Our dealers keep losing orders from shops that machine brass pipe fittings, so I'd like us to build a six-axis robot arm with a tool that empties trays. It picks a row of seven fittings, sets them down elsewhere, then takes the empty tray away in the same cycle. The fittings stand upright at 44.5 mm pitch, with bores of 16 to 24 mm, and nothing may touch their outside threads. In worn trays their heights differ by up to 10 mm. A row weighs up to 1.2 kg and a tray 0.8 kg. The tray can only be held from above, on four smooth pads at the corners of a 384 x 182 mm rectangle.

I need 7 kg of payload, tool included, at 1.4 m from the turning axis to the wrist centre. A quarter turn, loaded and stretched out, should take under a second. Stations stand all round the pedestal, so no blind sector. Arm and tool together stay under 95 kg. The pedestal has four M16 threads on a 180 mm square and two 10 mm guide pins, 190 mm apart across the centre. Dealers also fit their own tools, so the flange is ISO 9409-1-40-4-M6. Our cabinet gives 230 V servo power, 24 V and an RS-485 link, and the shop has 6 bar air.

If the power fails, the arm must stay put, keep hold of its load and know its position afterwards. Tray stacks stand close by, and anything loose between foot and wrist gets caught. It works indoors, IP40. Dealers do the servicing, so they should be able to do routine drive service on the pedestal with hand tools. Plan for 800 a year.

# The design

**What the joints have to carry**

The worst case is the arm stretched level with 7 kg on the flange. I expect 5.5 kg of tool with its centre 0.18 m from the wrist centre, and allow 1.5 kg of goods at 0.30 m. Their common centre is then about 0.205 m out. With estimated link masses, the shoulder holds (19 x 0.30 + 6.5 x 0.58 + 8.5 x 1.0 + 1.5 x 1.27 + 7 x 1.46) x 9.81 = 295 N m. The elbow holds about 107 N m and the wrist tilt about 15 N m.

For the quarter turn I take 3 rad/s and 8 rad/s²: 1.57/3 + 3/8 = 0.90 s. The stretched arm has about 40 kg m² about the upright axis, so this needs 320 N m. The goods then see about 23 m/s², gravity included, and I size the tool for that.

**Link lengths and slim joints**

The shoulder stands 150 mm in front of the turning axis. The lower arm is 575 mm, and the forearm runs 675 mm at a 40 mm offset: 150 + 575 + √(675² + 40²) = 1,401 mm.

Motors in line with the gears would be simplest. At the shoulder, though, the gear's hub face lies 100 mm from the middle plane, and a 155 mm motor behind it would end at 255 mm. Beside the gear, driving through a toothed belt, it stays inside a cover that ends at 160 mm. Every axis therefore has a belt, and every motor sits on a slotted steel plate that slides to tension it.

Shoulder and elbow are forks. The right cheek carries the reducer and the left a ball bearing on a hollow journal. An arm hung on one cheek needs fewer castings, but these reducers have solid shafts, and the harness would have to loop round outside. Through the journals it passes along the joint's own axis. The left cheeks are separate castings, so the arm can come in sideways.

**Drives, axis by axis**

| Axis | Motor | Total ratio | Steady need, N m | Rated / peak, N m |
|---|---|---|---|---|
| 1 | 750 W | 120 | 320 when accelerating | 230 / 660 |
| 2 | 1 kW | 156 | 295 | 400 / 1,020 |
| 3 | 750 W | 120 | 107 | 230 / 600 |
| 4 | 200 W | 67 | 15 | 30 / 70 |
| 5 | 200 W | 67 | 15 | 17 / 39 |
| 6 | 200 W | 50 | 4 | 11 / 23 |

Axes 1 to 3 have cycloidal reducers and the wrist has flat or hollow strain wave units. Each motor has a spring-closed brake. At the shoulder it holds 4.5 x 156 = 702 N m, more than twice the load.

Axis 1 passes its rated torque only in the two ramps, 0.75 s in all. With a start every 1.5 s it averages 320 x √(0.75/1.5) = 226 N m, so stretched turns can't follow one another faster than that. The 4 N m left rest on estimated masses, so the motor's heat at this pace has to be measured.

The wrist sets the pace. At axis 1's full 245 degrees a second, or 4.28 rad/s, a payload hanging under the wrist would pull outward with 7 x 4.28² x 1.40 = 180 N. At 0.205 m that takes 37 of axis 5's 39 N m before any acceleration, so loaded moves stay at the values above.

Motor 6 could sit right behind the flange. But gear 5 reaches to within 24 mm of the middle plane, and a 60 mm motor needs 30 mm, so the fork would have to grow and motor leads would cross the tilt axis. I leave the motor in the forearm and take its drive across through a hardened bevel pair. As a result, motor 6 must also turn when the wrist tilts, which the controller corrects.

**A full turn with a hard stop**

A fixed 12 mm pin meeting an equally wide block at 98 mm radius allows only 346 degrees. Here the pin under the turret pushes a steel slider along a curved slot until it meets a buffer, about 3 degrees past half a turn each way. The controller has the full 360. Polyurethane dampers stop axes 2 and 3 just past their ranges.

**Castings**

The links are hollow, with gear seats, motor windows and cover rims on several sides. Plate weldments would need many seams and would warp before boring. Iron would weigh 2.7 times as much for the same walls. I choose A356, sand cast with cores: patterns suit 800 a year, and dies could not draw these rooms. Walls are 8 mm in the base and turret, 7 in the lower arm and 6 in the forearm tube. That tube, 82 mm outside and 70 inside, sees about 84 N m at its root: 84,000/25,400 = 3.3 MPa. Stiffness and sound casting set its wall, not strength.

The process asks for about 1.1 degrees of draft, bosses under the threads and machined faces only at joints. Covers close on 1 mm nitrile gaskets squeezed to 0.8.

**Cables and air inside**

Everything enters at a connector box on the rear of the base. Gears 1 and 4 are hollow, with acetal sleeves of 28 and 23 mm bore to guard the harness. Twist is the limit. Axis 4 turns 230 degrees either way over a free run of 462 mm, which is 498 degrees a metre. The wires are fine-stranded and the harness counts as a wear part, whose life in twist has yet to be tested.

A board behind the front hatch reads six resolvers, reports over RS-485 and counts turns on a battery when the cabinet is off. There is no second encoder at the outputs, so wind-up in belts and gears goes unmeasured.

**One tool for fittings and trays**

Changing tools would cost time in every cycle, so both halves stay on the flange, at right angles to each other and each 45 degrees from the flange axis. This keeps the tool's weight near that axis and its load on axis 6 small.

The outside threads are off limits, so stainless fingers spread inside the bores. Their tips measure 14.1 mm across when closed and 25.9 when open. Each jaw pushes with 45 N. At a friction of 0.15, two jaws hold 13.5 N, against 0.17 x 23 = 3.9 N for a fitting.

Higher up, the closed fingers have a shoulder 16.8 mm across. It lands on a fitting with a 16 mm bore, so one rigid row would jam on the tallest. Each gripper therefore slides on two 6 mm rods in bronze bushes and can rise 17 mm against its own spring.

Four suction cups of 25 mm lift the tray, with 1,960 mm² in all. At half an atmosphere they pull with about 99 N. Less the tray's 8 N of weight, and at a friction of 0.5, that holds (99 - 8) x 0.5 = 45.5 N sideways, against at most 0.8 x 21 = 17 N. That is 2.7 times the need. A swung load wants twice, or 34 N, and four cups of 20 mm would hold only 28 N. Even pressed down to the stem's tip, a lip has 5 mm left to the centring heads round two of the cups. The pads must offer 25 mm of smooth face; their size isn't given and has to be measured. A sprung feeler meets the tray 5 mm before the cups. The tool's frame is 6061-T6, mostly milled.

Both valves pass air at rest and are energised to let go, so a power failure doesn't drop the load while air pressure lasts.

**Assembly and service**

The turret with gear 1 goes on the base, then the lower arm, elbow and forearm follow from the left. The wrist is built on a bench, where the bevels are shimmed. The harness is tied through the open windows of motors 2 and 3 before those motors go in. Then the covers are closed, and the tool is bolted on.

Belts 2, 3, 5 and 6 lie behind screwed covers. Belts 1 and 4 encircle the harness. For belt 4 the wrist's plugs and air hose are drawn back through the hollow gear; belt 1 has to pass over the loosened connector box and the harness's other ends in the base. Motor 1 goes in from below. With plate and pulley it is 110 mm wide and 162 mm high, so on the pedestal it should also pass the 118 x 175 mm opening behind the connector box; this has to be tried with the harness in place.

**Check against the brief**

The model that follows doesn't have the second brakes with their sensors and covers, the release of single axes, the non-return valves and the closed channel on the fork yet; all of them hold up its release.

- 7 kg at 1.4 m: met by calculation, 1,401 mm. The tool's 5.5 kg is an estimate and has to be weighed: a full row brings it to 6.7 kg, which leaves only 0.3 kg. If it comes out heavier, carrier and cheeks must be lightened.
- Quarter turn under 1 s: 0.90 s calculated; settling to be tested.
- No blind sector: met, 360 degrees.
- Under 95 kg: not shown yet. The estimate is 84 kg, which leaves 11 kg for the second brakes, wider covers, valves and channel; these have to be laid out and added.
- Seven fittings at 44.5 mm, bores of 16 to 24 mm, threads untouched: met on size. A 16 mm bore leaves the closed fingers 0.9 mm a side, so picking from worn trays is to be tested.
- 10 mm of unevenness: met, 17 mm.
- Tray pads: met in position only, cups at 384 x 182 mm; the pads' size has to be measured for the 25 mm cups, and sideways grip on oily pads to be tested.
- Pedestal and flange: met, with four 18 mm holes on the 180 mm square, two 10 mm bores 190 mm apart, and four M6 on a 40 mm circle.
- Cabinet supplies: met in kind. The cabinet's currents aren't given and must be asked for; the arm draws 3.2 A at 24 V before the second brakes.
- Power failure: met for the brakes, 702 against 295 N m at the shoulder. The position is kept while the battery lasts; how long must be worked out from its charge and the board's draw. Missed for the grip. It holds only while air pressure lasts; without air the load drops. A power cut can stop the compressor too, so the gripper valve needs its own feed through a non-return valve, and the cups a non-return valve with blow-off. Their ports, hoses and the valve for the blow-off have to be laid out. How long they hold must be tested; their weight comes off the 0.3 kg.
- Nothing loose from foot to wrist: missed, though all runs inside as far as the wrist fork. From a hub on its roof, about 0.25 m short of the wrist centre, a coiled cord hangs outside. Cord and tool cheeks also cut the ranges of axes 5 and 6. A closed channel on the fork must take air and wires on to the wrist centre, and the coil start there. The channel's way past the tilting tool and the cord's new length have to be worked out.
- Routine drive service on the pedestal: met for belts 5 and 6, with the arm slung. Belts 2 and 3 will run behind the second brakes, which must come off with hand tools too; belts 1 and 4 to be tested, and so is changing motor 1 through the opening behind the connector box.
- IP40: to be tested. The running gaps at the joints are 0.5 mm, because 1 mm would lie right at the limit. Up to four lengths add up in a gap; with each held to ±0.1 mm, gears included, it stays between 0.1 and 0.9 mm. The model's tolerances don't ask for these ±0.1 mm yet; they must, or a joint could rub.
- 800 a year: the processes suit it; not costed.

The brakes sit on the motors and act through the belts. A torn belt therefore lets its axis drop, and the arm must be slung before a belt comes off. The same goes for the button that releases all six brakes at once. So gears 2 and 3 each need a second brake, on the input shaft, for 2 x 295/104 = 5.7 and 2 x 107/80 = 2.7 N m, under wider covers, and a sensor on that shaft to shut it when the belt tears. Their room beside the pulleys has to be worked out. If tests show that the wrist gears' friction doesn't hold the tool, they need one too. The button must free one chosen axis at a time, with the sling kept for axes 2 and 3. All six brakes share one feed, so a circuit with a selector and a feed for each brake has to be worked out. After a crash at full speed, stops and castings need inspection. That the stops hold isn't shown: axis 1 can bring 0.5 x 40 x 4.28² = 366 J to a buffer of 14 x 20 mm. Buffer and pin have to be sized for this before release, and the dampers for the energy of axes 2 and 3.

design.py (build123d, millimetres) builds the pieces and their assembly, and ends with product, the parts list, where each made piece names the folder of its shop programs. Its other words: bodies: what moves as one, the first standing still; joins: how the copies of a body hold; joints: a tree, each at 0 in the pose drawn; stops: copies that meet at the end of a range; couples: gears, screws, belts and cables; followers: pushed along until they touch; springs: their two ends; cables: drawn only; order: each copy with the way it comes from, and how far; show: about six seconds of the product at work; stands: false if it is held, hung or bolted down; mounted: what a wall, door or bench holds; pushed: stays until it is moved on; yearly: how many are made in a year; spec: the ratings, loads, sizes and flows of such a product; drives: what moves each axis; tools: tool points with their payload; unit: two parts of one bought reducer or screw; harnesses: wires and cables with their ends, holds and runs, cut to length; tolerances: datums, sizes and fits that matter, by piece. Part 1 of 4:

FILE: design.py
"""Six-axis industrial arm, 7 kg at 1.4 m, with a row of seven grippers and a tray suction frame."""
from collections import namedtuple
from functools import cache
from math import acos, asin, atan2, copysign, cos, hypot, pi, radians, sin, sqrt, tan

from build123d import *


# ---- Skeleton. Each link is drawn with X forward, Y to the arm's left, Z up, as it stands at zero.
SHOULDER = (150, 544)
ARM_LENGTH, ELBOW_OFFSET, FOREARM_LENGTH, FLANGE_REACH = 575, 40, 675, 90
POSE = (-36.5, 44, 8, 74.5, -16.5, -57)
RANGES = ((-180, 180), (-95, 155), (-210, 65), (-230, 230), (-130, 130), (-400, 400))
TOOL_ANGLE = 45
BOLT_DEPTH = 24  # of the foot bolts in the pedestal, which is left out

BASE = Pos(0, 0, BOLT_DEPTH) * Rot(0, 0, -90)
TURRET = BASE * Rot(0, 0, POSE[0])
ARM = TURRET * Pos(SHOULDER[0], 0, SHOULDER[1]) * Rot(0, POSE[1], 0)
ELBOW = ARM * Pos(0, 0, ARM_LENGTH) * Rot(0, POSE[2], 0)
FOREARM = ELBOW * Pos(0, 0, ELBOW_OFFSET) * Rot(POSE[3], 0, 0)
TILT = FOREARM * Pos(FOREARM_LENGTH, 0, 0) * Rot(0, POSE[4], 0)
FLANGE = TILT * Pos(FLANGE_REACH, 0, 0) * Rot(POSE[5], 0, 0)
TOOL = FLANGE * Pos(-FLANGE_REACH, 0, 0) * Rot(0, -TOOL_ANGLE, 0)
ELBOW_AXIS, ROLL_AXIS, WRIST_AXIS = (0, ARM_LENGTH), (0, ELBOW_OFFSET), (FOREARM_LENGTH, 0)

# ---- Shop sizes
DRAFT = tan(radians(1.1))
LEAD_IN, SLIP, PRESS, BARB = 0.5, 0.04, 0.03, 0.35
EDGE_BREAK = 0.3  # on the milled edges that a hand meets; they are drawn square
CAST_BREAK = 0.5  # on such edges where no chamfer mill passes; it is in the pattern
BEARING_GRIP, BEARING_PLAY, WAVE_GAP = 0.01, 0.02, 2.5  # k5 in an inner ring, H7 round an outer ring, and the room of its wave spring
MARK, MARK_DEPTH, MARK_LENGTH, ELBOW_MARK = 4, 1.5, 5, 52  # notches that line up across a joint when its axis stands at zero
PITCH = {3: 0.5, 4: 0.7, 5: 0.8, 6: 1, 8: 1.25}
CORE = {3: 2.5, 4: 3.3, 5: 4.2, 6: 5, 8: 6.8}
CLEAR = {3: 3.4, 4: 4.5, 5: 5.5, 6: 6.6, 8: 9, 16: 18}
HEAD = {3: 5.5, 4: 7, 5: 8.5, 6: 10, 8: 13}
GASKET, GASKET_GAP = 1, 0.8
JOINT_GAP = 0.5  # between the faces of a turning joint: keeps a 1 mm wire out, with up to four lengths of 0.1 mm tolerance in a row
RIM, COVER_WALL, SCREW_SEAT, SCALLOP = 5, 4, 4, 9

# ---- Drives. A gear's z = 0 is its face toward the pulley; a motor's is its flange.
Gear = namedtuple("Gear", "flange pilot hub length flange_from flange_to case_bolts hub_bolts shaft hollow pulley")
GEARS = {1: Gear(181, 150, 130, 58, 14, 34, (166, 12, 8), (100, 8, 8), 50, 35, 35),  # bolts: circle, count, thread
         2: Gear(159, 134, 118, 65, 16, 36, (147, 16, 6), (98, 12, 8), 24, 0, 33),
         3: Gear(133, 112, 96, 49, 10, 26, (123, 12, 5), (82, 12, 6), 24, 0, 30),
         4: Gear(110, 92, 84, 33, 20, 28, (102, 12, 4), (70, 8, 6), 40, 29, 21),
         5: Gear(70, 54, 44, 22, 0, 7, (63, 8, 3), (30, 6, 4), 15, 0, 10),
         6: Gear(62, 48, 42, 26, 6, 20, (56, 8, 3), (34, 8, 3), 15, 0, None)}
ANVIL_BORE = 14  # through the hub of gear 6: an anvil backs the input shaft while its bearing is pressed on. The tool flange shuts it, on flange sealant
Servo = namedtuple("Servo", "side length pilot bolts end pulley socket plug")
# A shaft's end with a DIN 6885 key (width, length, depth of its seat). A screw and washer draw the wheel's hub against the shoulder.
ShaftEnd = namedtuple("ShaftEnd", "seat shoulder hub length middle key screw washer")
MAIN_END = ShaftEnd(19, 24, 34, 18.5, 16.5, (6, 16, 3.5), (6, 16), (22, 3))
WRIST_END = ShaftEnd(11, 15, 21, 10, 9, (4, 8, 2.5), (4, 10), (14, 1.5))
BEVEL_END = ShaftEnd(10, 12, 18, 13.8, None, (3, 10, 1.8), (4, 10), (14, 1.5))
SERVO_1000 = Servo(80, 155, 70, (90, 4, 5), MAIN_END, 21, 110, (13.8, 9.6, 9))
SERVO_750 = SERVO_1000._replace(length=130, socket=85)
SERVO_200 = Servo(60, 88, 50, (70, 4, 4), WRIST_END, 17, 30, (9.9, 6.9, 6))
MOTORS = {1: SERVO_750, 2: SERVO_1000, 3: SERVO_750, 4: SERVO_200, 5: SERVO_200, 6: SERVO_200}
MOTOR_FLANGE, RESOLVER_PLUG = 6, (10, 5, 4.5)  # the power sockets take Mini-Fit or Micro-Fit plugs, the resolver sockets DF11
BELT_PITCH, PITCH_LINE, BELT_BACK = 5, 0.57, 1.7  # HTD 5M
GROOVE, GROOVE_DEPTH, GROOVE_FLARE, TOOTH_TIP = 3.2, 2.2, 8, 0.45
Belt = namedtuple("Belt", "length width small large")
BELTS = {1: Belt(425, 15, 28, 42), 2: Belt(590, 15, 28, 42), 3: Belt(565, 15, 28, 42),
         4: Belt(270, 9, 24, 32), 5: Belt(360, 9, 18, 24), 6: Belt(480, 9, 18, 18)}
PULLEY_WIDTH, PULLEY_WEB, PULLEY_BOLTS = {15: 17, 9: 10}, {1: 6, 4: 4}, {1: (42.5, 6, 4), 4: (34.5, 6, 3)}
BEVEL_MODULE, BEVEL_TEETH, BEVEL_BACK, SHIM = 1.25, 20, 23, 0.5
BEVEL_BEARING, BEVEL_STEP = BEVEL_BACK + SHIM, BEVEL_BACK + 2 * SHIM
# The bevel shaft is located by the bearing behind its gear. The one at its pulley slides, and a wave spring draws the shaft the way its teeth push it.
BEVEL_WAVE_GAP, BEVEL_WAVE_THICK = 1, 0.25


def centres(belt):
    """The distance between a belt's two shafts."""
    free = belt.length - BELT_PITCH * (belt.small + belt.large) / 2
    return (free + sqrt(free ** 2 - 2 * (BELT_PITCH * (belt.large - belt.small) / pi) ** 2)) / 4


def toward(point, length, degrees):
    return point[0] + length * cos(radians(degrees)), point[1] + length * sin(radians(degrees))


def ring(bolts, centre=(0, 0)):
    """The points of a bolt circle, which straddle the first axis."""
    return [toward(centre, bolts[0] / 2, 360 * (k + 0.5) / bolts[1]) for k in range(bolts[1])]


def grid(across, along):
    return [(a, b) for a in across for b in along]


def turned_about(points, centre, degrees):
    return [toward(toward(centre, a, degrees), b, degrees + 90) for a, b in points]


BELT_2_ANGLE = 65
MOTOR_AT = {1: (-centres(BELTS[1]), 0), 2: toward(SHOULDER, -centres(BELTS[2]), BELT_2_ANGLE),
            3: (0, ARM_LENGTH - centres(BELTS[3])), 4: (0, ELBOW_OFFSET - centres(BELTS[4])),
            5: (FOREARM_LENGTH - centres(BELTS[5]), 0), 6: (FOREARM_LENGTH - centres(BELTS[6]), 0)}
MAIN_PLATE, SMALL_PLATE, TENSION_TRAVEL = 6, 4, 3
MAIN_SLOTS, WRIST_SLOTS = grid((-12, 12), (-47, 47)), grid((-18, 18), (-38, 38))
ELBOW_SLOTS = [(-4, -38), (16, -38), (34, -31), (34, 31)]  # all clear of reducer 3, so that a driver reaches them from the elbow cover

# ---- Base
FOOT, FOOT_HEIGHT, FOOT_CORNER = 220, 23, 20
FOOT_BOLTS = grid((-90, 90), (-90, 90))
FOOT_PINS, FOOT_PIN = grid((0,), (-95, 95)), 10  # reamed for the pedestal's two guide pins
COLUMN_LOW, COLUMN_HIGH, BASE_TOP, BASE_WALL = 99, 113, 252 - JOINT_GAP, 8
DECK, DECK_TOP, GEAR_1_FACE, LEDGE = 204, 221, 218, 168
# The stop of axis 1: a pin under the turret takes a slider along a curved slot until it meets a buffer
STOP_RADIUS, STOP_SLOT, STOP_FLOOR, STOP_SHELF = 98, 14, 216, 237
STOP_PIN, STOP_PIN_BORE, STOP_PIN_TIP, SLIDER_ANGLE, BUFFER_ANGLE = (12, 36), 11.96, 239, 12, 34.5
SLIDER_TRAVEL = BUFFER_ANGLE - SLIDER_ANGLE - asin((STOP_SLOT - SLIP) / 2 / STOP_RADIUS) * 180 / pi
TAIL_END, TAIL_HALF, TAIL_TOP = -198, 73, 214
FLOOR_OPENING = [(0, 0, 59), (-168, 45, 14), (-168, -45, 14)]
FLOOR_SCREWS, FLOOR_RECESS, FLOOR_SHEET = [*grid((-165, -50), (-64, 64)), (64, 0)], 7, 2
HATCH_FACE, HATCH_MIDDLE = 80, 125
HATCH = [(49, 199, 5), (-49, 199, 5), (-49, 51, 5), (49, 51, 5)]
HATCH_SCREWS = grid((-47.5, 47.5), (53, HATCH_MIDDLE, 197))
HATCH_FRAME = 14
BOARD, BOARD_HOLES = (72, 120, 1.6), grid((-31, 31), (-55, 55))
BATTERY, BATTERY_AT, STRAPS = (53, 30, 16), (0, -34), (-14, 14)
STRAP_HOLES = [(x, BATTERY_AT[1] + side * (BATTERY[1] + 1) / 2) for x in STRAPS for side in (-1, 1)]
BOX = [(51, 191, 20), (-51, 191, 20), (-51, 32, 20), (51, 32, 20)]
BOX_SCREWS, BOX_DEPTH, PANEL_THREAD, M12_HEIGHT = grid((-65, 65), (32, 112, 191)), 44, 8, 20
EARTH, EARTH_WASHER = (-50, 72), 0.8
BOX_PORTS = {"signal": ((-28, 116), 16, 1.5), "user": ((28, 116), 16, 1.5),
             "release": ((-28, 166), 16, 1.5), "air": ((28, 166), 10, 1)}  # place, thread, pitch
POWER_PORT, POWER_BORE, POWER_FLANGE, POWER_SCREWS = (0, 62), 37, (54, 4), grid((-21.5, 21.5), (-21.5, 21.5))  # M40 flange socket
BOX_BOSS, BOX_EARTH, BOX_SUPPRESSOR, SUPPRESSOR_LUG = BOX_DEPTH - 13, (0, 138), (0, 184), 2

# ---- Turret. Outlines are circles (u, v, radius), counter-clockwise, joined by their tangents; a negative radius is hollow.
TURRET_FOOT, TURRET_FLOOR = 252, 286
TURRET_ROWS = [(TURRET_FOOT, -113, 113, 113, 2), (290, -113, 119, 116, 2.3), (330, -110, 130, 119, 3),
               (375, -104, 140, 121, 3.6), (425, -98, 143, 122, 3.8)]  # height, back, front, half width, fullness
TURRET_CROWN = [(72, 351, 66), (-58, 325, 56), (-106, 240, 12), (126, 240, 12)]
TURRET_CHEEK = [(*SHOULDER, 87), (16, 420, 60), (-10, 322, 32), (92, 335, 45)]
TURRET_SCREWS = [(205, 603), (99, 607), (35, 530), (-37, 430), (-22, 299), (126, 316), (167, 398), (210, 483)]
SHOULDER_HALF, TURRET_INNER, TURRET_PAD, TURRET_RIM, GEAR_2_FACE = 85, 97, 112, 141, 100
TURRET_COVER = (6, 18, 15)  # lip, height, width of the bevel
STEP_TOP, STEP_FACE = 327, 122
SIDE_PAD, SIDE_PAD_HOLES = [(33, 272, 12), (-33, 272, 12)], [(33, 272), (-33, 272)]
TURRET_WINDOW = [(56, 359, 26), (-16, 351, 18)]
SUPPORT_BOLTS = [(-27, 378), (12, 386), (56, 399), (96, 384), (97, 346)]
SUPPORT_DOWELS = [(-8, 382), (100, 365)]
SUPPORT_CLAMPS, CLAMP_FACES = [toward(SHOULDER, 67, a) for a in range(0, 360, 60)], (91, 97)  # sunk seats for the screws of its fixture
PLUG_ANGLE = 43
SHOULDER_DAMPER, ELBOW_DAMPER = (40, 30, 8, 8), (32, 12, 6, 6)  # diameter, height, thread and length of the stud
FRONT_DAMPER, REAR_DAMPER = ((132, 343), 25, -36), ((-94, 158), 189, 0)  # seat, angle and y, on the turret and on the lower arm
CROWN_PAD = ((16, 389), 106)  # under the place that the rear damper meets

# ---- Lower arm
SHOULDER_RADIUS, BEAM_HALF = 87, 60
BARREL = (0, 376, 62)
BEAM = [(0, 0, 85), (367, 185, -300), (0, 362, 61), (-367, 185, -300)]
ARM_WALL, ELBOW_RADIUS, ELBOW_HALF = 7, 74.5, 72
ARM_CHEEK = [(*ELBOW_AXIS, ELBOW_RADIUS), (0, 380, 68)]
ARM_SCREWS = [(0, 643.5), *((s * x, z) for s in (-1, 1) for x, z in ((68.5, 570), (65.5, 483), (62.5, 400), (30, 326)))]
ARM_JOINT, ARM_INNER, ARM_PAD, ARM_RIM, GEAR_3_FACE = 62, 80, 91, 115, 82
ARM_COVER, ARM_COVER_BOSSES = (4, 13, 12), grid((-22, 22), (345,))
EARS, EAR_FACE = [(42, 303), (-42, 303)], 68
ARM_FOOT = [(*BARREL[:2], 60), (*EARS[1], 11), (*EARS[0], 11)]
ARM_BOLTS, ARM_DOWELS = ([toward(BARREL, 52, a) for a in angles] for angles in (range(-30, 211, 60), (0, 180)))
ARM_WINDOW = [(*BARREL[:2], 42), (0, 336, 14)]
ELBOW_DAMPERS = [((72, 410), 25, 16), ((-42, 430), 120, 0)]  # face, angle, and lean round the forearm
DAMPER_PAD, FEED_RIB = 54, 130  # inner face of the thicker walls where the dampers of axis 2 bear, and the height of the ribs that feed them
ELBOW_SWEEP = 140  # the barrel is dished to this radius about axis 3, where the elbow cover passes
BEARING_2, BEARING_3, BEARING_5, BEARING_6, INPUT_BEARING = (80, 100, 10), (65, 85, 10), (35, 47, 7), (12, 21, 5), (12, 28, 8)
CABLE_BORE_2, CABLE_BORE_3, SLEEVE_SEAT = 64, 52, 40

# ---- Elbow housing and forearm tube
HOUSING_RADIUS, HOUSING_BACK, HOUSING_FRONT, HOUSING_TAPER, HOUSING_WALL = 62, -88, 126 - JOINT_GAP, 4, 6
HOUSING = [(*ROLL_AXIS, HOUSING_RADIUS), (0, -10, HOUSING_RADIUS)]
HOUSING_END = [(u, v, r - HOUSING_TAPER) for u, v, r in HOUSING]
HOUSING_SCREWS, ELBOW_COVER = grid((-37, 37), (77, -47)), (4, 18, 22)
TOP_PAD_HOLES, TOP_PAD = [(-58, 30), (-58, -30)], 104
BULKHEAD, GEAR_4_FACE, MOTOR_4_SEAT, TUBE_WEB = 90, 98, 64, 132
TUBE_RADIUS, TUBE_WALL, COLLAR_END, NECK_RADIUS, NECK_FROM, NECK_JOINT = 41, 6, 137, 56, 350, 360
NECK_BOLTS, NECK_PILOT = (98, 12, 5), 80
NECK_DOWEL = (0, -NECK_BOLTS[0] / 2)

# ---- Wrist
WRIST = [(462, 0, 60), (*WRIST_AXIS, 52)]
WRIST_BODY = [(*WRIST_AXIS, 52), (462, 30, 30), (402, 34, 26), (402, -34, 26), (462, -30, 30)]
WRIST_SCREWS = [(x, s * z) for s in (-1, 1) for x, z in ((510, 48), (589, 47), (675, 44))]
COVER_BOSSES, WRIST_BOSSES = grid((551,), (-33.5, 33.5)), grid((392,), (-44.5, 44.5))
FORK_ROOT, FORK_INNER, WRIST_PAD, WRIST_RIM, WRIST_BOSS_FACE = 588, 32 + JOINT_GAP, 39, 56, 60
WRIST_COVER = (4, 11, 9)
HUB = [(464, 19, 8), (390, 19, 8), (390, -19, 8), (464, -19, 8)]
HUB_SCREWS, HUB_FACE, HUB_THICK = grid((388, 466), (-21, 21)), 63, 5
HUB_PORTS = {"user": ((448, 0), 16, 1.5), "air": ((416, 0), 10, 1)}
TILT_RADIUS, TILT_HALF, NOSE_END = 44, 32, 60
TOOL_FLANGE, FLANGE_PILOT, FLANGE_BOLTS, FLANGE_PIN, FLANGE_THICK = 50, 25, (40, 4, 6), (0, 20), 10  # ISO 9409-1-40-4-M6
CARRIER_BOLTS, CARRIER_END, INPUT_WALL, GREASE_PLUG = (63, 4, 3), 45, 33, -42.5
FORK_MILLED = 600  # from here on the fork's inner cheeks are machined
TONGUE_HOLES, TONGUE_LENGTH, TONGUE_SHEET = [(0, -6), (0, 6)], 36, 3
TIE_BAR, TIE_BARS = 8, {"turret": ((-4, 80, 328), (-4, 42, 328)), "arm": ((22, -56, 300), (22, 56, 300)), "wrist": ((383, -34, -10), (427, 34, -10))}
STAND, ELBOW_BRACKET, BRACKET_WIDTH, STAND_X = (4, 7, 24, 70), (3, 6, 36, 28), 23, 32  # thickness, heel, reach, height
STAND_HOLES = [(STAND_X, y) for _, y in TONGUE_HOLES]
TONGUES = {"turret": (110, (96, 440), 180), "arm": (90, (28, 426), 135), "elbow": (-26, (0, 84), -90)}  # seat, place, angle

# ---- Tool, measured from the wrist centre: X along the cups, the grippers pointing down
ADAPTER = (12, 122, 60)
CHEEK_THICK, CHEEK_Y, ADAPTER_SCREWS, ADAPTER_DOWELS = 10, 66, (-20, 20), (-10, 10)
BEAM_BACK, BEAM_THICK, BEAM_LENGTH, BEAM_HEIGHT, BEAM_Z = 164, 10, 416, 50, -58
BEAM_SCREWS, BEAM_DOWELS = grid((-CHEEK_Y, CHEEK_Y), (-19, 19)), grid((-CHEEK_Y, CHEEK_Y), (-10, 10))
BEAM_WINDOWS, WINDOW_HEIGHT = [(-143, 82), (24, 68), (143, 82)], 21
VALVE_SCREWS, EJECTOR_SCREWS, JUNCTION_SCREWS = [(-44, -13), (-21, -13)], [(-157, -18), (-137, -18)], [(137, 18), (137, -18)]
SPARE_HOLES = [(-38, 8), (-26, 8)]
CUP_Y, CUP_Z, CUP_FACE = 192, (80, -102), 297
SPACERS, SPACER, SPACER_LENGTH = grid((-CUP_Y, CUP_Y), (-15, 15)), 16, 53
BAR_WIDTH, BAR_THICK, BAR_TOP, BAR_BOTTOM = 18, 10, 99, -122
BAR_BACK = BEAM_BACK + BEAM_THICK + SPACER_LENGTH
BAR_FRONT = BAR_BACK + BAR_THICK
BAR_HOLES, FEELER_SCREWS = (94, 64, 22, 14, -2, -10, -86, -116), (22, -2)
HEAD_DIAMETER, HEAD_LENGTH, HEAD_THREAD, STEM_THREAD, STEM_FROM, STEM_TO, STEM_END = 40, 50, 20, 10, 217, 257, 203
FEELER, FEELER_PLATE, FEELER_TIP, FEELER_STROKE = (-171, 12), 8, CUP_FACE + 5, 12
FEELER_BUSH_SCREWS = grid((-5.5, 5.5), (-9, 9))
ROW_X, ROW_PITCH, ROW_COUNT = 70, 44.5, 7
ROW = [(k - (ROW_COUNT - 1) / 2) * ROW_PITCH for k in range(ROW_COUNT)]
CARRIER, CARRIER_TOP = (62, 300, 9), -158
CARRIER_SCREWS, CARRIER_DOWELS = grid((-19, 19), (-CHEEK_Y, CHEEK_Y)), grid((0,), (-CHEEK_Y, CHEEK_Y))
RODS, ROD, BUSH, BUSH_LENGTH, COLLAR = [(-14, 0), (14, 0)], 6, 10, 32, 7
YOKE, YOKE_Z, MOUNT, MOUNT_Z = (42, 14, 6), -140, (44, 28, 10), -224
GRIPPER_SCREWS, GRIPPER_HEIGHT, JAW_STROKE, FINGER_SCREWS, FINGER_LENGTH = [(-4, -9.5), (4, 9.5)], 31, 6, [(12, 0), (19, 0)], 44
FINGER_BACK, FINGER_CORNER, FINGER_GROOVE = 0.3, 4, (35, 3, 0.4)
FINGER_FORM = [(5, 8.3, 5), (27, 8.3, 5), (31, 6.9, 5), (FINGER_LENGTH - 3.5, 6.9, 5), (FINGER_LENGTH, 4.9, 3)]
SPRING, SPRING_WIRE, SPRING_POCKET, JAW_FACE = 8.5, 1, 3, GRIPPER_HEIGHT + 1
GRIPPER_PORT, SADDLE = Pos(-10, 13.5, -25) * Rot(-90, 0, 0), Pos(17, MOUNT[1] / 2, MOUNT[2] / 2) * Rot(-90, 0, 0)
ROW_STROKE = CARRIER_TOP - BUSH_LENGTH - (MOUNT_Z + MOUNT[2] + COLLAR)
SPRING_LENGTH = CARRIER_TOP - CARRIER[2] - MOUNT_Z - MOUNT[2] + 2 * SPRING_POCKET
MANIFOLD, MANIFOLD_AT, MANIFOLD_SCREW, GALLERY, PORT_DEPTH = (14, 14, 52), (28, -20), (25.5, -20), 40, 4.5
MANIFOLD_PORTS = [(-1, 42), (-1, 33), (-1, 24), (1, 15), (1, 24), (1, 33), (1, 42)]  # side and height, one a gripper
FEELER_PAD, FEELER_BUSH, FEELER_COLLAR, FEELER_SPRING, FEELER_SPRING_WIRE = 14, (4, 11), 10, 10, 0.8
CAP_SOCKET, CAP_SEAT = 4, 7
FEELER_SPRING_LENGTH = FEELER_TIP - FEELER_PAD - (BAR_BACK + FEELER_BUSH[0])
FEELER_END = BAR_BACK - FEELER_BUSH[1] - CAP_SOCKET
FEELER_ROD_LENGTH, ROD_LENGTH = FEELER_TIP - FEELER_PAD + CAP_SOCKET - FEELER_END, YOKE_Z - MOUNT_Z
SENSOR_SCREWS, SENSOR_AXIS, SENSOR_END = grid((-6.5, 6.5), (-21,)), -13.5, -86
TOOL_CHEEK = [(BEAM_BACK - 4, -37, 4), (92, -39, 6), (46, -86, 8), (48, CARRIER_TOP + 4, 4), (92, CARRIER_TOP + 4, 4), (125, -108, -25), (BEAM_BACK - 4, -79, 4)]
CHEEK_HOLES, CHEEK_DOWELS = (turned_about(grid((FLANGE_REACH + ADAPTER[0] / 2,), row), (0, 0), -TOOL_ANGLE) for row in (ADAPTER_SCREWS, ADAPTER_DOWELS))
SWITCH_SCREW, SWITCH_PORTS = (118, 0), (62, 102)
VALVE_DEPTH, VALVE_INLET, VALVE_OUTLETS = 36, (-36, 94, -26), [(-50, -36, -18), (-38, -36, -18)]  # from the middle of the beam's back
TEES = {"left": (152, -192, -14), "middle": (152, -148, -14), "right": (140, 208, -14)}
TEE_ARM, TEE_GRIP, FITTING_LENGTH = 15, 8, 14
TEE_GAP = TEES["middle"][1] - TEES["left"][1] - 2 * TEE_ARM
EJECTOR_TOP = TEES["middle"][2] - TEE_ARM - TEE_GAP - BEAM_Z
HUB_ELBOW, GRIPPER_ELBOW = (11, 20), (8, 16)  # height and reach

# ---- Features
UP, DOWN = (Align.CENTER, Align.CENTER, Align.MIN), (Align.CENTER, Align.CENTER, Align.MAX)
CUT, COMMON = Mode.SUBTRACT, Mode.INTERSECT
ACROSS = {"X": Plane.YZ, "Y": Plane.XZ, "Z": Plane.XY}


def plane(axis, level):
    return ACROSS[axis].offset(-level if axis == "Y" else level)


def spots(way, level, points=((0, 0),)):
    """Places on the plane at that level, each looking along way ("+Y", "-Z")."""
    out = [float(way[0] + "1") * (way[1] == axis) for axis in "XYZ"]
    face = plane(way[1], level)
    return [Plane(face.from_local_coords((*p, 0)), face.x_dir, out).location for p in points]


def spot(way, level, point=(0, 0)):
    return spots(way, level, [point])[0]


def radial(centre, radius, degrees):
    """A place on the middle plane that looks outward from a barrel about Y."""
    x, z = toward(centre, radius, degrees)
    return Pos(x, 0, z) * Rot(0, 90 - degrees, 0)


def outline(circles, inset=0):
    """The wire round a list of circles, drawn in by inset."""
    def point(circle, angle):
        return circle[0] + (circle[2] - inset) * cos(angle), circle[1] + (circle[2] - inset) * sin(angle)
    pairs = list(zip(circles, circles[1:] + circles[:1]))
    normals = [atan2(b[1] - a[1], b[0] - a[0]) - acos((a[2] - b[2]) / hypot(b[0] - a[0], b[1] - a[1])) for a, b in pairs]
    edges = []
    for k, (a, b) in enumerate(pairs):
        sweep_angle = (normals[k] - normals[k - 1]) % copysign(2 * pi, a[2])
        edges.append(Edge.make_three_point_arc(*(point(a, normals[k - 1] + sweep_angle * t) for t in (0, 0.5, 1))))
        edges.append(Edge.make_line(point(a, normals[k]), point(b, normals[k])))
    return Wire(edges)


def slab(axis, circles, *stations, mode=Mode.ADD):
    """An outline lofted along an axis through stations (level, inset): draft and bevels."""
    add(Solid.make_loft([plane(axis, level) * outline(circles, inset) for level, inset in sorted(stations)], ruled=True), mode=mode)


def barrel(axis, centre, *stations, mode=Mode.ADD):
    """A solid of revolution through stations (level, radius)."""
    corners = [(0, 0, stations[0][0]), *((r, 0, level) for level, r in stations), (0, 0, stations[-1][0])]
    add(spot("+" + axis, 0, centre) * Solid.revolve(Face(Wire.make_polygon(corners)), 360, Axis.Z), mode=mode)


def block(xs, ys, zs, mode=Mode.ADD):
    with Locations(tuple(sum(span) / 2 for span in (xs, ys, zs))):
        Box(*(abs(b - a) for a, b in (xs, ys, zs)), mode=mode)


def posts(places, radius, height, mode=Mode.ADD):
    """Drafted bosses whose tops lie at the places."""
    with Locations(*places):
        Cone(radius + 1.5 * DRAFT * height, radius, height, align=DOWN, mode=mode)


def sink(places, *stations):
    """Cuts a round form of stations (depth, diameter) in at each place."""
    corners = [(0, 0, -stations[0][0]), *((d / 2, 0, -depth) for depth, d in stations), (0, 0, -stations[-1][0])]
    with Locations(*places):
        add(Solid.revolve(Face(Wire.make_polygon(corners)), 360, Axis.Z), mode=CUT)


def holes(places, diameter, depth):
    sink(places, (0, diameter), (depth, diameter))


def tapped(places, thread, depth):
    """Blind threads, drilled two and a half pitches deeper."""
    sink(places, (0, thread), (depth, thread), (depth, CORE[thread]), (depth + 2.5 * PITCH[thread], CORE[thread]))


def counterbored(places, thread, sunk, depth):
    sink(places, (0, HEAD[thread] + 0.5), (sunk, HEAD[thread] + 0.5), (sunk, CLEAR[thread]), (depth, CLEAR[thread]))


def seat(places, diameter, depth):
    """A fitting bore with its lead-in."""
    sink(places, (0, diameter + 2 * LEAD_IN), (LEAD_IN, diameter), (depth, diameter))


def zero_mark(way, level, radius, degrees, centre=(0, 0)):
    """A notch in the rim of a joint's face."""
    holes(spots(way, level, [toward(centre, radius + MARK / 2 - MARK_DEPTH, degrees)]), MARK, MARK_LENGTH)


def cove(place, radius, size):
    """The blend between a round boss and the face that it stands on."""
    with BuildPart() as blend:
        with BuildSketch(Plane.XZ):
            Polygon((radius - 2, -1), (radius + size, -1), (radius + size, size), (radius - 2, size), align=None)
            with Locations((radius + size, size)):
                Circle(size + 0.3, mode=CUT)
        revolve(axis=Axis.Z)
    return place * blend.part


def end_edges(part, axis, end):
    return part.faces().sort_by(axis)[end].outer_wire().edges()


# ---- Castings. Each is its skin less its room; stock is what the foundry leaves on faces that are machined.
def column_radius(z):
    return COLUMN_LOW + (COLUMN_HIGH - COLUMN_LOW) * (z - FOOT_HEIGHT) / (BASE_TOP - FOOT_HEIGHT)


def column(low, high, wall=0, mode=Mode.ADD):
    barrel("Z", (0, 0), (low, column_radius(low) - wall), (high, column_radius(high) - wall), mode=mode)


HATCH_WINDOW = [(u - copysign(HATCH_FRAME, u), v - copysign(HATCH_FRAME, v - HATCH_MIDDLE), r) for u, v, r in HATCH]


def base_skin(stock=0):
    with BuildPart() as tail:
        block((TAIL_END - stock, 0), (-TAIL_HALF, TAIL_HALF), (-stock, TAIL_TOP))
        with BuildSketch(Plane.YZ):
            Polygon((-80, -9), (80, -9), (80, TAIL_TOP - 80 * DRAFT), (0, TAIL_TOP), (-80, TAIL_TOP - 80 * DRAFT), align=None)
        extrude(amount=TAIL_END - 9, mode=COMMON)
        fillet(tail.edges().filter_by(Axis.X).group_by(Axis.Z)[1], 20)
        chamfer(end_edges(tail, Axis.X, 0).sort_by(Axis.Z)[1:], CAST_BREAK + stock)
    with BuildPart() as skin:
        with BuildSketch(Plane.XY.offset(-stock)):
            RectangleRounded(FOOT, FOOT, FOOT_CORNER)
        extrude(amount=FOOT_HEIGHT + stock)
        fillet(end_edges(skin, Axis.Z, -1), 2)
        column(FOOT_HEIGHT - 1, BASE_TOP + stock)
        add(cove(Pos(0, 0, FOOT_HEIGHT), COLUMN_LOW + 0.4, 7))
        add(tail.part)
    return skin.part


def base_room(stock=0):
    with BuildPart() as skirt:  # the shelf is solid only in front, round the stop's slot
        barrel("Z", (0, 0), (DECK_TOP + 3, 102), (STOP_SHELF + 3, 103))
        block((55, 110), (-110, 110), (DECK_TOP, BASE_TOP), CUT)
    with BuildPart() as room:
        column(FOOT_HEIGHT, DECK + 2, BASE_WALL)
        fillet(end_edges(room, Axis.Z, -1), 10)
        slab("X", BOX, (TAIL_END + 14, 6), (0, 6))
        block((HATCH_FACE - 14, 120), (-62, 62), (37, DECK + 9), CUT)
        posts(spots("-Z", DECK - 2), 60, 9, CUT)
        for side in (-1, 1):
            block((MOTOR_AT[1][0] - 20, MOTOR_AT[1][0] + 20), (side * 40, side * 70), (LEDGE + 1, LEDGE + 18), CUT)
        posts(spots("-Z", LEDGE - stock, turned_about(MAIN_SLOTS, MOTOR_AT[1], 0)), 6, 6, CUT)
        slab("Z", FLOOR_OPENING, (-stock - 1, 0), (FOOT_HEIGHT + 4, 0))
        slab("X", BOX, (TAIL_END - stock - 1, 12), (TAIL_END + 15, 12))
        slab("X", [(*EARTH, 7), (-TAIL_HALF, EARTH[1], 7)], (TAIL_END - stock - 2, 0), (TAIL_END + 16, 0), mode=CUT)  # bare pad of the earth screw
        slab("X", HATCH_WINDOW, (60, 0), (HATCH_FACE + 4, 0))
        slab("X", HATCH, (HATCH_FACE + stock, stock - 1), (COLUMN_HIGH + 1, stock - 1))
        well, rim = GEARS[1].flange / 2 + 2 - stock, STOP_RADIUS + STOP_SLOT / 2 + 0.5 - stock
        barrel("Z", (0, 0), (DECK - 9, 36), (DECK_TOP + stock, 36), (DECK_TOP + stock, well), (STOP_SHELF + stock, well),
               (STOP_SHELF + stock, rim), (BASE_TOP + stock + 1, rim))
        add(skirt.part)
    return room.part


def make_base():
    gear = GEARS[1]
    with BuildPart() as base:
        add(base_skin())
        add(base_room(), mode=CUT)
        slab("Z", FLOOR_OPENING, (0, -10.5), (FLOOR_RECESS, -10.5), mode=CUT)
        seat(spots("+Z", DECK_TOP), gear.hub, DECK_TOP - GEAR_1_FACE)
        sink(spots("-Z", DECK, ring(gear.hub_bolts)), (-2, 15), (0, 15), (0, CLEAR[8]), (GEAR_1_FACE - DECK, CLEAR[8]))
        with BuildSketch(Plane.XY.offset(STOP_FLOOR)):
            SlotArc(Edge.make_circle(STOP_RADIUS, start_angle=-BUFFER_ANGLE, end_angle=BUFFER_ANGLE), STOP_SLOT)
        extrude(amount=STOP_SHELF - STOP_FLOOR, mode=CUT)
        zero_mark("+Z", BASE_TOP, COLUMN_HIGH, 180)
        holes(spots("+Z", FOOT_HEIGHT, FOOT_BOLTS), CLEAR[16], FOOT_HEIGHT)
        seat(spots("-Z", 0, FOOT_PINS), FOOT_PIN, 12)
        tapped(spots("-Z", FLOOR_RECESS, FLOOR_SCREWS), 4, 8)
        tapped(spots("-Z", LEDGE, turned_about(MAIN_SLOTS, MOTOR_AT[1], 0)), 5, 11.5)
        tapped(spots("+X", HATCH_FACE, HATCH_SCREWS), 4, 9)
        tapped(spots("-X", TAIL_END, [*BOX_SCREWS, EARTH]), 4, 9)
    return base.part


def scallops(face, circles, screws):
    """Screw holes in a cover's rim, with head pockets that open to the edge."""
    edge = outline(circles)
    with BuildSketch(face) as pockets:
        for screw in screws:
            out = edge.closest_points(Vertex(*screw, 0))[0] - Vector(screw)
            SlotCenterPoint(Vector(screw) + out.normalized() * 8, screw, SCALLOP)
    extrude(pockets.sketch, 50, dir=face.z_dir, mode=CUT)
    holes([face.location * Pos(*screw) for screw in screws], CLEAR[4], SCREW_SEAT)


def hatch_skin(stock=0):
    back = HATCH_FACE + GASKET_GAP
    with BuildPart() as skin:
        slab("X", HATCH, (back - stock, -stock * DRAFT), (back + 32, 32 * DRAFT))
        column(40, 210, mode=COMMON)
    return skin.part


def hatch_room(stock=0):
    back = HATCH_FACE + GASKET_GAP - stock
    with BuildPart() as room:
        slab("X", HATCH_WINDOW, (back - 1, 0), (back + 30, 1))
        column(40, 210, COVER_WALL + 1, COMMON)
        posts(spots("-X", back - 2, [(y, z + HATCH_MIDDLE) for y, z in BOARD_HOLES]), 4, 32, CUT)
        for y, z in BOARD_HOLES:
            posts(spots("-X", back - 2, [(y + copysign(7, y), z + copysign(8, z) + HATCH_MIDDLE)]), 11, 32, CUT)
    return room.part


def make_hatch():
    back = HATCH_FACE + GASKET_GAP
    with BuildPart() as hatch:
        add(hatch_skin())
        add(hatch_room(), mode=CUT)
        with BuildSketch(plane("X", back + SCREW_SEAT)):
            for y, z in HATCH_SCREWS:
                corner = z != HATCH_MIDDLE
                with Locations((y + copysign(5, y), z + corner * copysign(5, z - HATCH_MIDDLE))):
                    RectangleRounded(20, 24 if corner else 13, 4.5)
        extrude(amount=30, mode=CUT)
        holes(spots("-X", back, HATCH_SCREWS), CLEAR[4], SCREW_SEAT)
        tapped(spots("-X", back, [(y, z + HATCH_MIDDLE) for y, z in BOARD_HOLES]), 3, 7.5)
    return hatch.part


def cover_skin(circles, shape, bosses=(), stock=0):
    """A bevelled cover, its rim on z = 0."""
    lip, height, bevel = shape
    with BuildPart() as skin:
        slab("Z", circles, (-stock, -stock * DRAFT), (lip, lip * DRAFT), (height, bevel))
        fillet(end_edges(skin, Axis.Z, -1), 5)
        if bosses:
            posts(spots("+Z", height + 1.5, bosses), 6, 3)
    return skin.part


def cover_room(circles, screws, shape, stock=0, bosses=()):
    lip, height, bevel = shape
    with BuildPart() as room:
        slab("Z", circles, (-stock - 1, RIM - 0.2), (lip - 1, RIM + 2 * lip * DRAFT), (height - COVER_WALL, bevel + 2))
        fillet(end_edges(room, Axis.Z, -1), 3)
        posts(spots("-Z", -stock - 2, screws), 8, height + 4, CUT)
        if bosses:
            posts(spots("-Z", height - 9, bosses), 4.5, 6, CUT)
    return room.part


def cover(circles, screws, shape, bosses=()):
    with BuildPart() as lid:
        add(cover_skin(circles, shape, bosses))
        add(cover_room(circles, screws, shape, bosses=bosses), mode=CUT)
        scallops(Plane.XY.offset(SCREW_SEAT), circles, screws)
        if bosses:
            tapped(spots("+Z", shape[1] + 1.5, bosses), 4, 5)
    return lid.part


BOX_COVER = (BOX_DEPTH - 7, BOX_DEPTH, 8)


@cache
def make_right_turret_cover():
    return cover(TURRET_CHEEK, TURRET_SCREWS, TURRET_COVER)


def make_left_turret_cover():
    with BuildPart() as lid:
        mirror(make_right_turret_cover(), Plane.XZ)
    return lid.part


def make_arm_cover():
    return cover(ARM_CHEEK, ARM_SCREWS, ARM_COVER, ARM_COVER_BOSSES)


def make_elbow_cover():
    return cover(HOUSING_END, HOUSING_SCREWS, ELBOW_COVER)


def make_wrist_cover():
    return cover(WRIST, WRIST_SCREWS, WRIST_COVER, COVER_BOSSES)


def connector_box_room(stock=0):
    with BuildPart() as room:
        add(cover_room(BOX, BOX_SCREWS, BOX_COVER, stock))
        posts(spots("-Z", BOX_BOSS, turned_about(POWER_SCREWS, POWER_PORT, 0)), 5, 12, CUT)
        posts(spots("-Z", BOX_BOSS - stock, [BOX_EARTH, BOX_SUPPRESSOR]), 5.5, 12, CUT)
    return room.part


def make_connector_box():
    with BuildPart() as box:
        add(cover_skin(BOX, BOX_COVER))
        add(connector_box_room(), mode=CUT)
        scallops(Plane.XY.offset(SCREW_SEAT), BOX, BOX_SCREWS)
        for place, thread, _ in BOX_PORTS.values():
            holes(spots("+Z", BOX_DEPTH, [place]), thread, COVER_WALL)
        holes(spots("+Z", BOX_DEPTH, [POWER_PORT]), POWER_BORE, COVER_WALL)
        tapped(spots("+Z", BOX_DEPTH, turned_about(POWER_SCREWS, POWER_PORT, 0)), 4, 9.5)
        tapped(spots("-Z", BOX_BOSS, [BOX_EARTH, BOX_SUPPRESSOR]), 4, 8.5)
    return box.part


def cheek_skin(circles, side, hub, inner, rim, stock, faced=0):
    """One side of a fork: the ring at the joint's gap, and the tub that its cover closes. faced is the stock on the tub's back."""
    x, z, radius = circles[0]
    inset = (rim - inner) * DRAFT
    with BuildPart() as skin:
        slab("Y", circles, (side * (inner - faced), inset + CAST_BREAK + faced), (side * (inner + CAST_BREAK), inset), (side * (rim + stock), -stock * DRAFT))
        barrel("Y", (x, z), (side * (hub + JOINT_GAP - stock), radius - (rim - hub + stock) * DRAFT - 0.1), (side * (inner + 1), radius - (rim - inner) * DRAFT - 0.1))
    return skin.part


def cheek_room(circles, screws, side, floor, rim, stock, boss=5.5):
    with BuildPart() as room:
        slab("Y", circles, (side * floor, RIM + 1.5 * (rim - floor) * DRAFT), (side * (rim + 3), RIM - 4.5 * DRAFT))
        fillet(end_edges(room, Axis.Y, 0 if side > 0 else -1), 2)
        posts(spots("+Y" if side > 0 else "-Y", side * (rim + 4), screws), boss, rim - floor + 5, CUT)
    return room.part


def motor_window(face, centre, degrees, motor, depth):
    """The opening that a motor passes, with a notch for its sockets toward degrees."""
    with BuildSketch(face) as window:
        with Locations(Pos(*centre) * Rot(0, 0, degrees)):
            RectangleRounded(motor.side + 3, motor.side + 3, motor.side / 10 + 2)
            with Locations((motor.side / 2, 0)):
                RectangleRounded(2 * motor.plug[1] + 11, 2 * motor.plug[0] + 7, 2)
    extrude(window.sketch, depth, dir=face.z_dir)


def tie_bar(link):
    """A bar cast into a room, to which the harness is tied."""
    start, end = map(Vector, TIE_BARS[link])
    add(Solid.make_cylinder(TIE_BAR / 2, (end - start).length, Plane(start, z_dir=end - start)), mode=CUT)


def tongue_holes(link):
    _, place, degrees = TONGUES[link]
    return turned_about(TONGUE_HOLES, place, degrees)


def tongue_boss(link):
    return [(*point, 5.5) for point in tongue_holes(link)]


def turret_section(z, back, front, half, fullness):
    """A level section of the turret, drawn in a little toward each side for draft."""
    def point(side, degrees):
        c, s = cos(radians(degrees)), sin(radians(degrees))
        r = (abs(c) ** fullness + abs(s) ** fullness) ** (-1 / fullness)
        return Vector((back + front) / 2 + r * c * ((front - back) / 2 - r * s * half * DRAFT * abs(c)), side * r * s * half, z)
    return Wire([Edge.make_spline([point(side, a) for a in range(0, 181, 15)], [Vector(-1.3 * DRAFT, side, 0), Vector(-1.3 * DRAFT, -side, 0)],
                                  parameters=[k * half * pi / 12 for k in range(13)], scale=False) for side in (1, -1)])


def turret_body(wall=0, stock=0):
    rows = [(TURRET_FOOT - 4, *TURRET_ROWS[0][1:]), *TURRET_ROWS[1:]]
    with BuildPart() as body:
        add(Solid.make_loft([turret_section(z, back + wall, front - wall, half - wall, n) for z, back, front, half, n in rows]))
        slab("Y", TURRET_CROWN, (-130, wall + 130 * DRAFT - 1), (0, wall - 1), (130, wall + 130 * DRAFT - 1), mode=COMMON)
        split(bisect_by=Plane.XY.offset(TURRET_FLOOR if wall else TURRET_FOOT - stock))
    return body.part


TURRET_PLUG = radial(TURRET_CROWN[0], TURRET_CROWN[0][2] - 0.5, PLUG_ANGLE)
FRONT_SEAT, REAR_SEAT = (Pos(0, y) * radial(centre, 0, degrees) for centre, degrees, y in (FRONT_DAMPER, REAR_DAMPER))


def turret_skin(stock=0):
    beyond = STEP_FACE + 12
    with BuildPart() as skin:
        add(turret_body(stock=stock))
        slab("Y", TURRET_CHEEK[2:], (30, 14), (TURRET_INNER, 0.5), (beyond, 1))
        fillet(skin.edges(Select.NEW), 8)
        slab("Y", SIDE_PAD, (-beyond, 0), (0, -beyond * DRAFT), (beyond, 0))
        fillet(skin.edges(Select.NEW), 2.5)
        block((-150, 250), (STEP_FACE + stock, 150), (0, 650), CUT)
        block((-150, 250), (-150, -STEP_FACE), (0, STEP_TOP), CUT)
        block((-150, 250), (TURRET_INNER + stock, 150), (STEP_TOP, 650), CUT)
        chamfer(end_edges(skin, Axis.Y, 0), CAST_BREAK)
        add(cheek_skin(TURRET_CHEEK, -1, SHOULDER_HALF, TURRET_INNER, TURRET_RIM, stock))
        sink([TURRET_PLUG], (-3, 22), (0, 21))
        sink([FRONT_SEAT], (-30, SHOULDER_DAMPER[0] + 14), (0, SHOULDER_DAMPER[0] + 4))
        posts([FRONT_SEAT], SHOULDER_DAMPER[0] / 2 + 1, 20)
    return skin.part


def turret_room(stock=0):
    with BuildPart() as cheek:
        add(cheek_room(TURRET_CHEEK, TURRET_SCREWS, -1, TURRET_INNER + 8, TURRET_RIM, stock))
        posts(spots("-Y", -TURRET_PAD - stock, [SHOULDER]), 60, 12, CUT)
        posts(spots("-Y", -TURRET_PAD - stock, turned_about(MAIN_SLOTS, MOTOR_AT[2], BELT_2_ANGLE)), 7, 12, CUT)
        for end in ((-28, 455), (-38, 345), TURRET_SCREWS[6]):  # ribs
            slab("Y", [(*SHOULDER, 3), (*end, 3)], (1 - TURRET_PAD, 0), (-TURRET_INNER, -0.5), mode=CUT)
    with BuildPart() as room:
        add(turret_body(BASE_WALL))
        block((-150, 150), (3 - TURRET_INNER, TURRET_INNER - 20), (0, 450), COMMON)
        tie_bar("turret")
        sink([FRONT_SEAT], (-30, SHOULDER_DAMPER[0] + 28), (4, SHOULDER_DAMPER[0] + 18), (12, SHOULDER_DAMPER[0] + 4))
        sink([radial(CROWN_PAD[0], 0, CROWN_PAD[1])], (-8, 84), (0, 56))
        add(cheek.part)
        motor_window(plane("Y", -85), MOTOR_AT[2], BELT_2_ANGLE + 180, MOTORS[2], 35)
        slab("Y", TURRET_WINDOW, (70, 0), (TURRET_INNER + stock + 1, 0))
        barrel("Y", SHOULDER, (-120, 36), (stock - TURRET_INNER, 36), (stock - TURRET_INNER, 81 - stock), (stock - SHOULDER_HALF, 81 - stock))
        pilot = GEARS[1].pilot / 2 - stock
        barrel("Z", (0, 0), (TURRET_FOOT - stock - 1, pilot), (TURRET_FLOOR - 7 - stock, pilot),
               (TURRET_FLOOR - 7 - stock, SLEEVE_SEAT / 2 - stock), (TURRET_FLOOR + 1, SLEEVE_SEAT / 2 - stock))
    return room.part


def make_turret():
    with BuildPart() as turret:
        add(turret_skin())
        add(turret_room(), mode=CUT)
        seat(spots("-Z", TURRET_FOOT), GEARS[1].pilot, 5)
        tapped(spots("-Z", TURRET_FOOT, ring(GEARS[1].case_bolts)), 8, 17)
        seat(spots("+Y", -TURRET_INNER, [SHOULDER]), GEARS[2].hub, GEAR_2_FACE - TURRET_INNER)
        holes(spots("-Y", -TURRET_PAD, ring(GEARS[2].hub_bolts, SHOULDER)), CLEAR[8], TURRET_PAD - GEAR_2_FACE)
        tapped(spots("-Y", -TURRET_PAD, turned_about(MAIN_SLOTS, MOTOR_AT[2], BELT_2_ANGLE)), 5, 11.5)
        tapped(spots("-Y", -TURRET_RIM, TURRET_SCREWS), 4, 9)
        tapped(spots("+Y", TURRET_INNER, SUPPORT_BOLTS), 8, 14)
        seat(spots("+Y", TURRET_INNER, SUPPORT_DOWELS), 6, 9)
        tapped(spots("+Y", STEP_FACE, SIDE_PAD_HOLES) + spots("-Y", -STEP_FACE, SIDE_PAD_HOLES), 6, 10)
        holes([TURRET_PLUG], 8, 10)
        holes([FRONT_SEAT], SHOULDER_DAMPER[2], 13)
        seat(spots("-Z", TURRET_FOOT, [(-STOP_RADIUS, 0)]), STOP_PIN_BORE, STOP_PIN_TIP + STOP_PIN[1] - TURRET_FOOT + 1)
        zero_mark("-Z", TURRET_FOOT, COLUMN_HIGH, 180)
        zero_mark("+Y", -SHOULDER_HALF - JOINT_GAP, SHOULDER_RADIUS - 1, 180, SHOULDER)
    return turret.part


def ring_pockets(centre, inner, outer, low, high):
    """Pockets between six ribs round a bearing's boss."""
    with BuildPart() as pockets:
        barrel("Y", centre, (low, outer - 0.5), (high, outer))
        barrel("Y", centre, (low, inner + 0.5), (high, inner), mode=CUT)
        fillet(pockets.faces().sort_by(Axis.Y)[0].edges(), 2)
        for end in ring((2 * outer + 4, 6), centre):
            slab("Y", [(*centre, 2.5), (*end, 2.5)], (low - 1, -0.5), (high + 1, 0), mode=CUT)
    return pockets.part


def turret_step(wall):
    """Cuts the room for the turret's step out of its support."""
    with BuildSketch(Plane.YZ) as step:
        Polygon((90, 280), (STEP_FACE + wall, 280), (STEP_FACE + wall, STEP_TOP + wall), (90, STEP_TOP + wall + 1), align=None)
    extrude(step.sketch, 200, both=True, mode=CUT)


def turret_support_skin(stock=0):
    with BuildPart() as skin:
        add(cheek_skin(TURRET_CHEEK, 1, SHOULDER_HALF, TURRET_INNER, TURRET_RIM, stock, faced=stock))
        turret_step(1)
        chamfer(skin.edges(Select.NEW).filter_by_position(Axis.Y, TURRET_INNER + 1, TURRET_RIM), CAST_BREAK)
        sink(spots("-Y", CLAMP_FACES[0], SUPPORT_CLAMPS), (-8, 13), (0, 12))
    return skin.part


def turret_support_room(stock=0):
    floor = TURRET_INNER + 8
    with BuildPart() as room:
        add(cheek_room(TURRET_CHEEK, TURRET_SCREWS, 1, floor - 1, TURRET_RIM, stock))
        turret_step(6.5)
        posts(spots("+Y", floor + stock, SUPPORT_BOLTS), 7.5, 5, CUT)
        slab("Y", tongue_boss("turret"), (100, -0.5), (TONGUES["turret"][0] + stock, 0), mode=CUT)
        slab("Y", TURRET_WINDOW, (90, 2.5), (floor + 1, 2))
        barrel("Y", SHOULDER, (80, 44.5), (floor + 1, 45))
        add(ring_pockets(SHOULDER, 57, 78, SHOULDER_HALF + 6, floor + 3))
        posts(spots("+Y", CLAMP_FACES[1], SUPPORT_CLAMPS), 12, 7, CUT)
    return room.part

def make_turret_support():
    with BuildPart() as support:
        add(turret_support_skin())
        add(turret_support_room(), mode=CUT)
        seat(spots("-Y", SHOULDER_HALF + JOINT_GAP, [SHOULDER]), BEARING_2[1] + BEARING_PLAY, BEARING_2[2] + 3 - JOINT_GAP + WAVE_GAP)
        holes(spots("-Y", TURRET_INNER, SUPPORT_BOLTS), CLEAR[8], 8)
        holes(spots("-Y", CLAMP_FACES[0], SUPPORT_CLAMPS), CLEAR[5], CLAMP_FACES[1] - CLAMP_FACES[0])
        seat(spots("-Y", TURRET_INNER, SUPPORT_DOWELS), 6, 8)
        tapped(spots("+Y", TURRET_RIM, TURRET_SCREWS), 4, 9)
        tapped(spots("+Y", TONGUES["turret"][0], tongue_holes("turret")), 4, 7.5)
    return support.part


def journal(half, bearing, stock):
    """The stub on a link's left side that carries its support bearing."""
    r, end = (bearing[0] + BEARING_GRIP) / 2 + stock, half + 3 + bearing[2] + stock
    barrel("Y", (0, 0), (half - 1, r + 3), (half + 3 + stock, r + 3), (half + 3 + stock, r), (end - LEAD_IN, r), (end, r - LEAD_IN))


ELBOW_SEATS = [radial(face, TUBE_RADIUS, degrees) * Rot(-lean, 0, 0) * Pos(0, 0, -TUBE_RADIUS - ELBOW_DAMPER[1]) for face, degrees, lean in ELBOW_DAMPERS]


def elbow_sweep(wall=0):
    radius = ELBOW_SWEEP + wall
    barrel("Y", ELBOW_AXIS, (-30, radius - 6), (-10, radius), (10, radius), (30, radius - 6), mode=CUT)


def lower_arm_skin(stock=0):
    with BuildPart() as blends:
        add([cove(spot(way, side * BEAM_HALF), SHOULDER_RADIUS + 0.3, 9) for way, side in (("+Y", 1), ("-Y", -1))])
        block((-70, 70), (-80, 80), (0, 100), COMMON)
    with BuildPart() as skin:
        slab("Y", BEAM, (-BEAM_HALF, BEAM_HALF * DRAFT), (0, 0), (BEAM_HALF, BEAM_HALF * DRAFT))
        fillet(end_edges(skin, Axis.Y, 0) + end_edges(skin, Axis.Y, -1), 5)
        barrel("Y", (0, 0), (-SHOULDER_HALF - stock, SHOULDER_RADIUS), (0, SHOULDER_RADIUS + SHOULDER_HALF * DRAFT), (SHOULDER_HALF + stock, SHOULDER_RADIUS))
        add(blends.part)
        journal(SHOULDER_HALF, BEARING_2, stock)
        barrel("Y", BARREL[:2], (-ARM_INNER - 1, BARREL[2] - 0.4), (0, BARREL[2] + ARM_JOINT * DRAFT), (ARM_JOINT + stock, BARREL[2]))
        slab("Y", ARM_FOOT, (50, -0.3), (ARM_JOINT + stock, 0))
        add(cheek_skin(ARM_CHEEK, -1, ELBOW_HALF, ARM_INNER, ARM_RIM, stock))
        elbow_sweep()
        sink(ELBOW_SEATS, (-15, ELBOW_DAMPER[0] + 8), (0, ELBOW_DAMPER[0] + 3))
        posts(ELBOW_SEATS[:1], ELBOW_DAMPER[0] / 2 + 0.5, 18)
        posts([REAR_SEAT], SHOULDER_DAMPER[0] / 2 + 1, 32)
    return skin.part


def lower_arm_room(stock=0):
    gear = GEARS[2]
    shoulder = gear.flange_to - GEAR_2_FACE
    with BuildPart() as cheek:
        add(cheek_room(ARM_CHEEK, ARM_SCREWS, -1, ARM_INNER + ARM_WALL, ARM_RIM, stock))
        posts(spots("-Y", -ARM_PAD - stock, [ELBOW_AXIS]), 50, 9, CUT)
        posts(spots("-Y", -ARM_PAD - stock, turned_about(MAIN_SLOTS, MOTOR_AT[3], 90)), 6, 9, CUT)
        for x in (-42, 42):  # ribs
            slab("Y", [(x, 438, 3), (x, 528, 3)], (-ARM_PAD - 8, 0), (-ARM_INNER, -0.5), mode=CUT)
    with BuildPart() as root:  # keeps the wall even where the beam leaves the barrel
        barrel("Y", (0, 0), (BEAM_HALF - ARM_WALL - 1, 89), (BEAM_HALF + 2, 79))
        slab("Y", BEAM, (0, ARM_WALL + 1), (SHOULDER_HALF, ARM_WALL + 1), mode=COMMON)
    with BuildPart() as room:
        slab("Y", BEAM, (ARM_WALL - BEAM_HALF, ARM_WALL + 1), (BEAM_HALF - ARM_WALL, ARM_WALL + 1))
        barrel("Y", (0, 0), (-60, 90), (shoulder + 18, 90), mode=CUT)
        barrel("Y", (0, 0), (-SHOULDER_HALF - stock - 1, gear.flange / 2 + 1 - stock), (shoulder - stock, gear.flange / 2 + 1 - stock),
               (shoulder - stock, gear.pilot / 2 - stock), (shoulder + 18, gear.pilot / 2 - stock), (shoulder + 18, 80),
               (SHOULDER_HALF - 8, 80), (SHOULDER_HALF - 8, CABLE_BORE_2 / 2 - stock), (SHOULDER_HALF + 16, CABLE_BORE_2 / 2 - stock))
        barrel("Y", BARREL[:2], (2 - ARM_INNER, BARREL[2] - 6), (50, BARREL[2] - 6))
        slab("Y", ARM_FOOT, (ARM_JOINT - 18, 0), (ARM_JOINT, 0), mode=CUT)
        slab("Y", ARM_WINDOW, (40, 0), (ARM_JOINT + stock + 1, 0))
        tie_bar("arm")
        elbow_sweep(ARM_WALL)
        sink(ELBOW_SEATS[1:], (-5, ELBOW_DAMPER[0] + 20), (7, ELBOW_DAMPER[0] + 12))
        for side, pad in ((1, [(-22, 152, 34), (-22, 172, 34)]), (-1, [(0, 155, 34), (0, 170, 34)])):
            for patch in (pad, [(0, FEED_RIB, 8), (BEAM_HALF, FEED_RIB, 8)]):
                slab("X", patch, (side * DAMPER_PAD, 0), (side * (DAMPER_PAD + 20), -20), mode=CUT)
        add(root.part)
        add(cheek.part)
        motor_window(plane("Y", -50), MOTOR_AT[3], -90, MOTORS[3], 45)
        barrel("Y", ELBOW_AXIS, (-100, 34.5), (stock - ARM_INNER, 34.5), (stock - ARM_INNER, 68.5 - stock), (stock - ELBOW_HALF, 68.5 - stock))
    return room.part


def make_lower_arm():
    shoulder = GEARS[2].flange_to - GEAR_2_FACE
    with BuildPart() as arm:
        add(lower_arm_skin())
        add(lower_arm_room(), mode=CUT)
        seat(spots("-Y", shoulder), GEARS[2].pilot, 5)
        tapped(spots("-Y", shoulder, ring(GEARS[2].case_bolts)), 6, 12)
        seat(spots("+Y", -ARM_INNER, [ELBOW_AXIS]), GEARS[3].hub, GEAR_3_FACE - ARM_INNER)
        holes(spots("-Y", -ARM_PAD, ring(GEARS[3].hub_bolts, ELBOW_AXIS)), CLEAR[6], ARM_PAD - GEAR_3_FACE)
        tapped(spots("-Y", -ARM_PAD, turned_about(MAIN_SLOTS, MOTOR_AT[3], 90)), 5, 7.5)
        tapped(spots("-Y", -ARM_RIM, ARM_SCREWS), 4, 9)
        tapped(spots("+Y", ARM_JOINT, ARM_BOLTS), 6, 12)
        tapped(spots("+Y", ARM_JOINT, EARS), 8, 12)
        seat(spots("+Y", ARM_JOINT, ARM_DOWELS), 6, 9)
        holes(ELBOW_SEATS, ELBOW_DAMPER[2], 18)
        tapped([REAR_SEAT], SHOULDER_DAMPER[2], 11)
        zero_mark("-Y", -SHOULDER_HALF, SHOULDER_RADIUS, 180)
        zero_mark("+Y", -ELBOW_HALF - JOINT_GAP, ELBOW_RADIUS - 1, ELBOW_MARK, ELBOW_AXIS)
    return arm.part


def arm_support_skin(stock=0):
    with BuildPart() as skin:
        add(cheek_skin(ARM_CHEEK, 1, ELBOW_HALF, ARM_INNER, ARM_RIM, stock))
        barrel("Y", BARREL[:2], (ARM_JOINT - stock, BARREL[2]), (ARM_INNER + 1, BARREL[2] + 0.5))
        slab("Y", ARM_FOOT, (ARM_JOINT - stock, 0), (EAR_FACE, -0.2))
    return skin.part
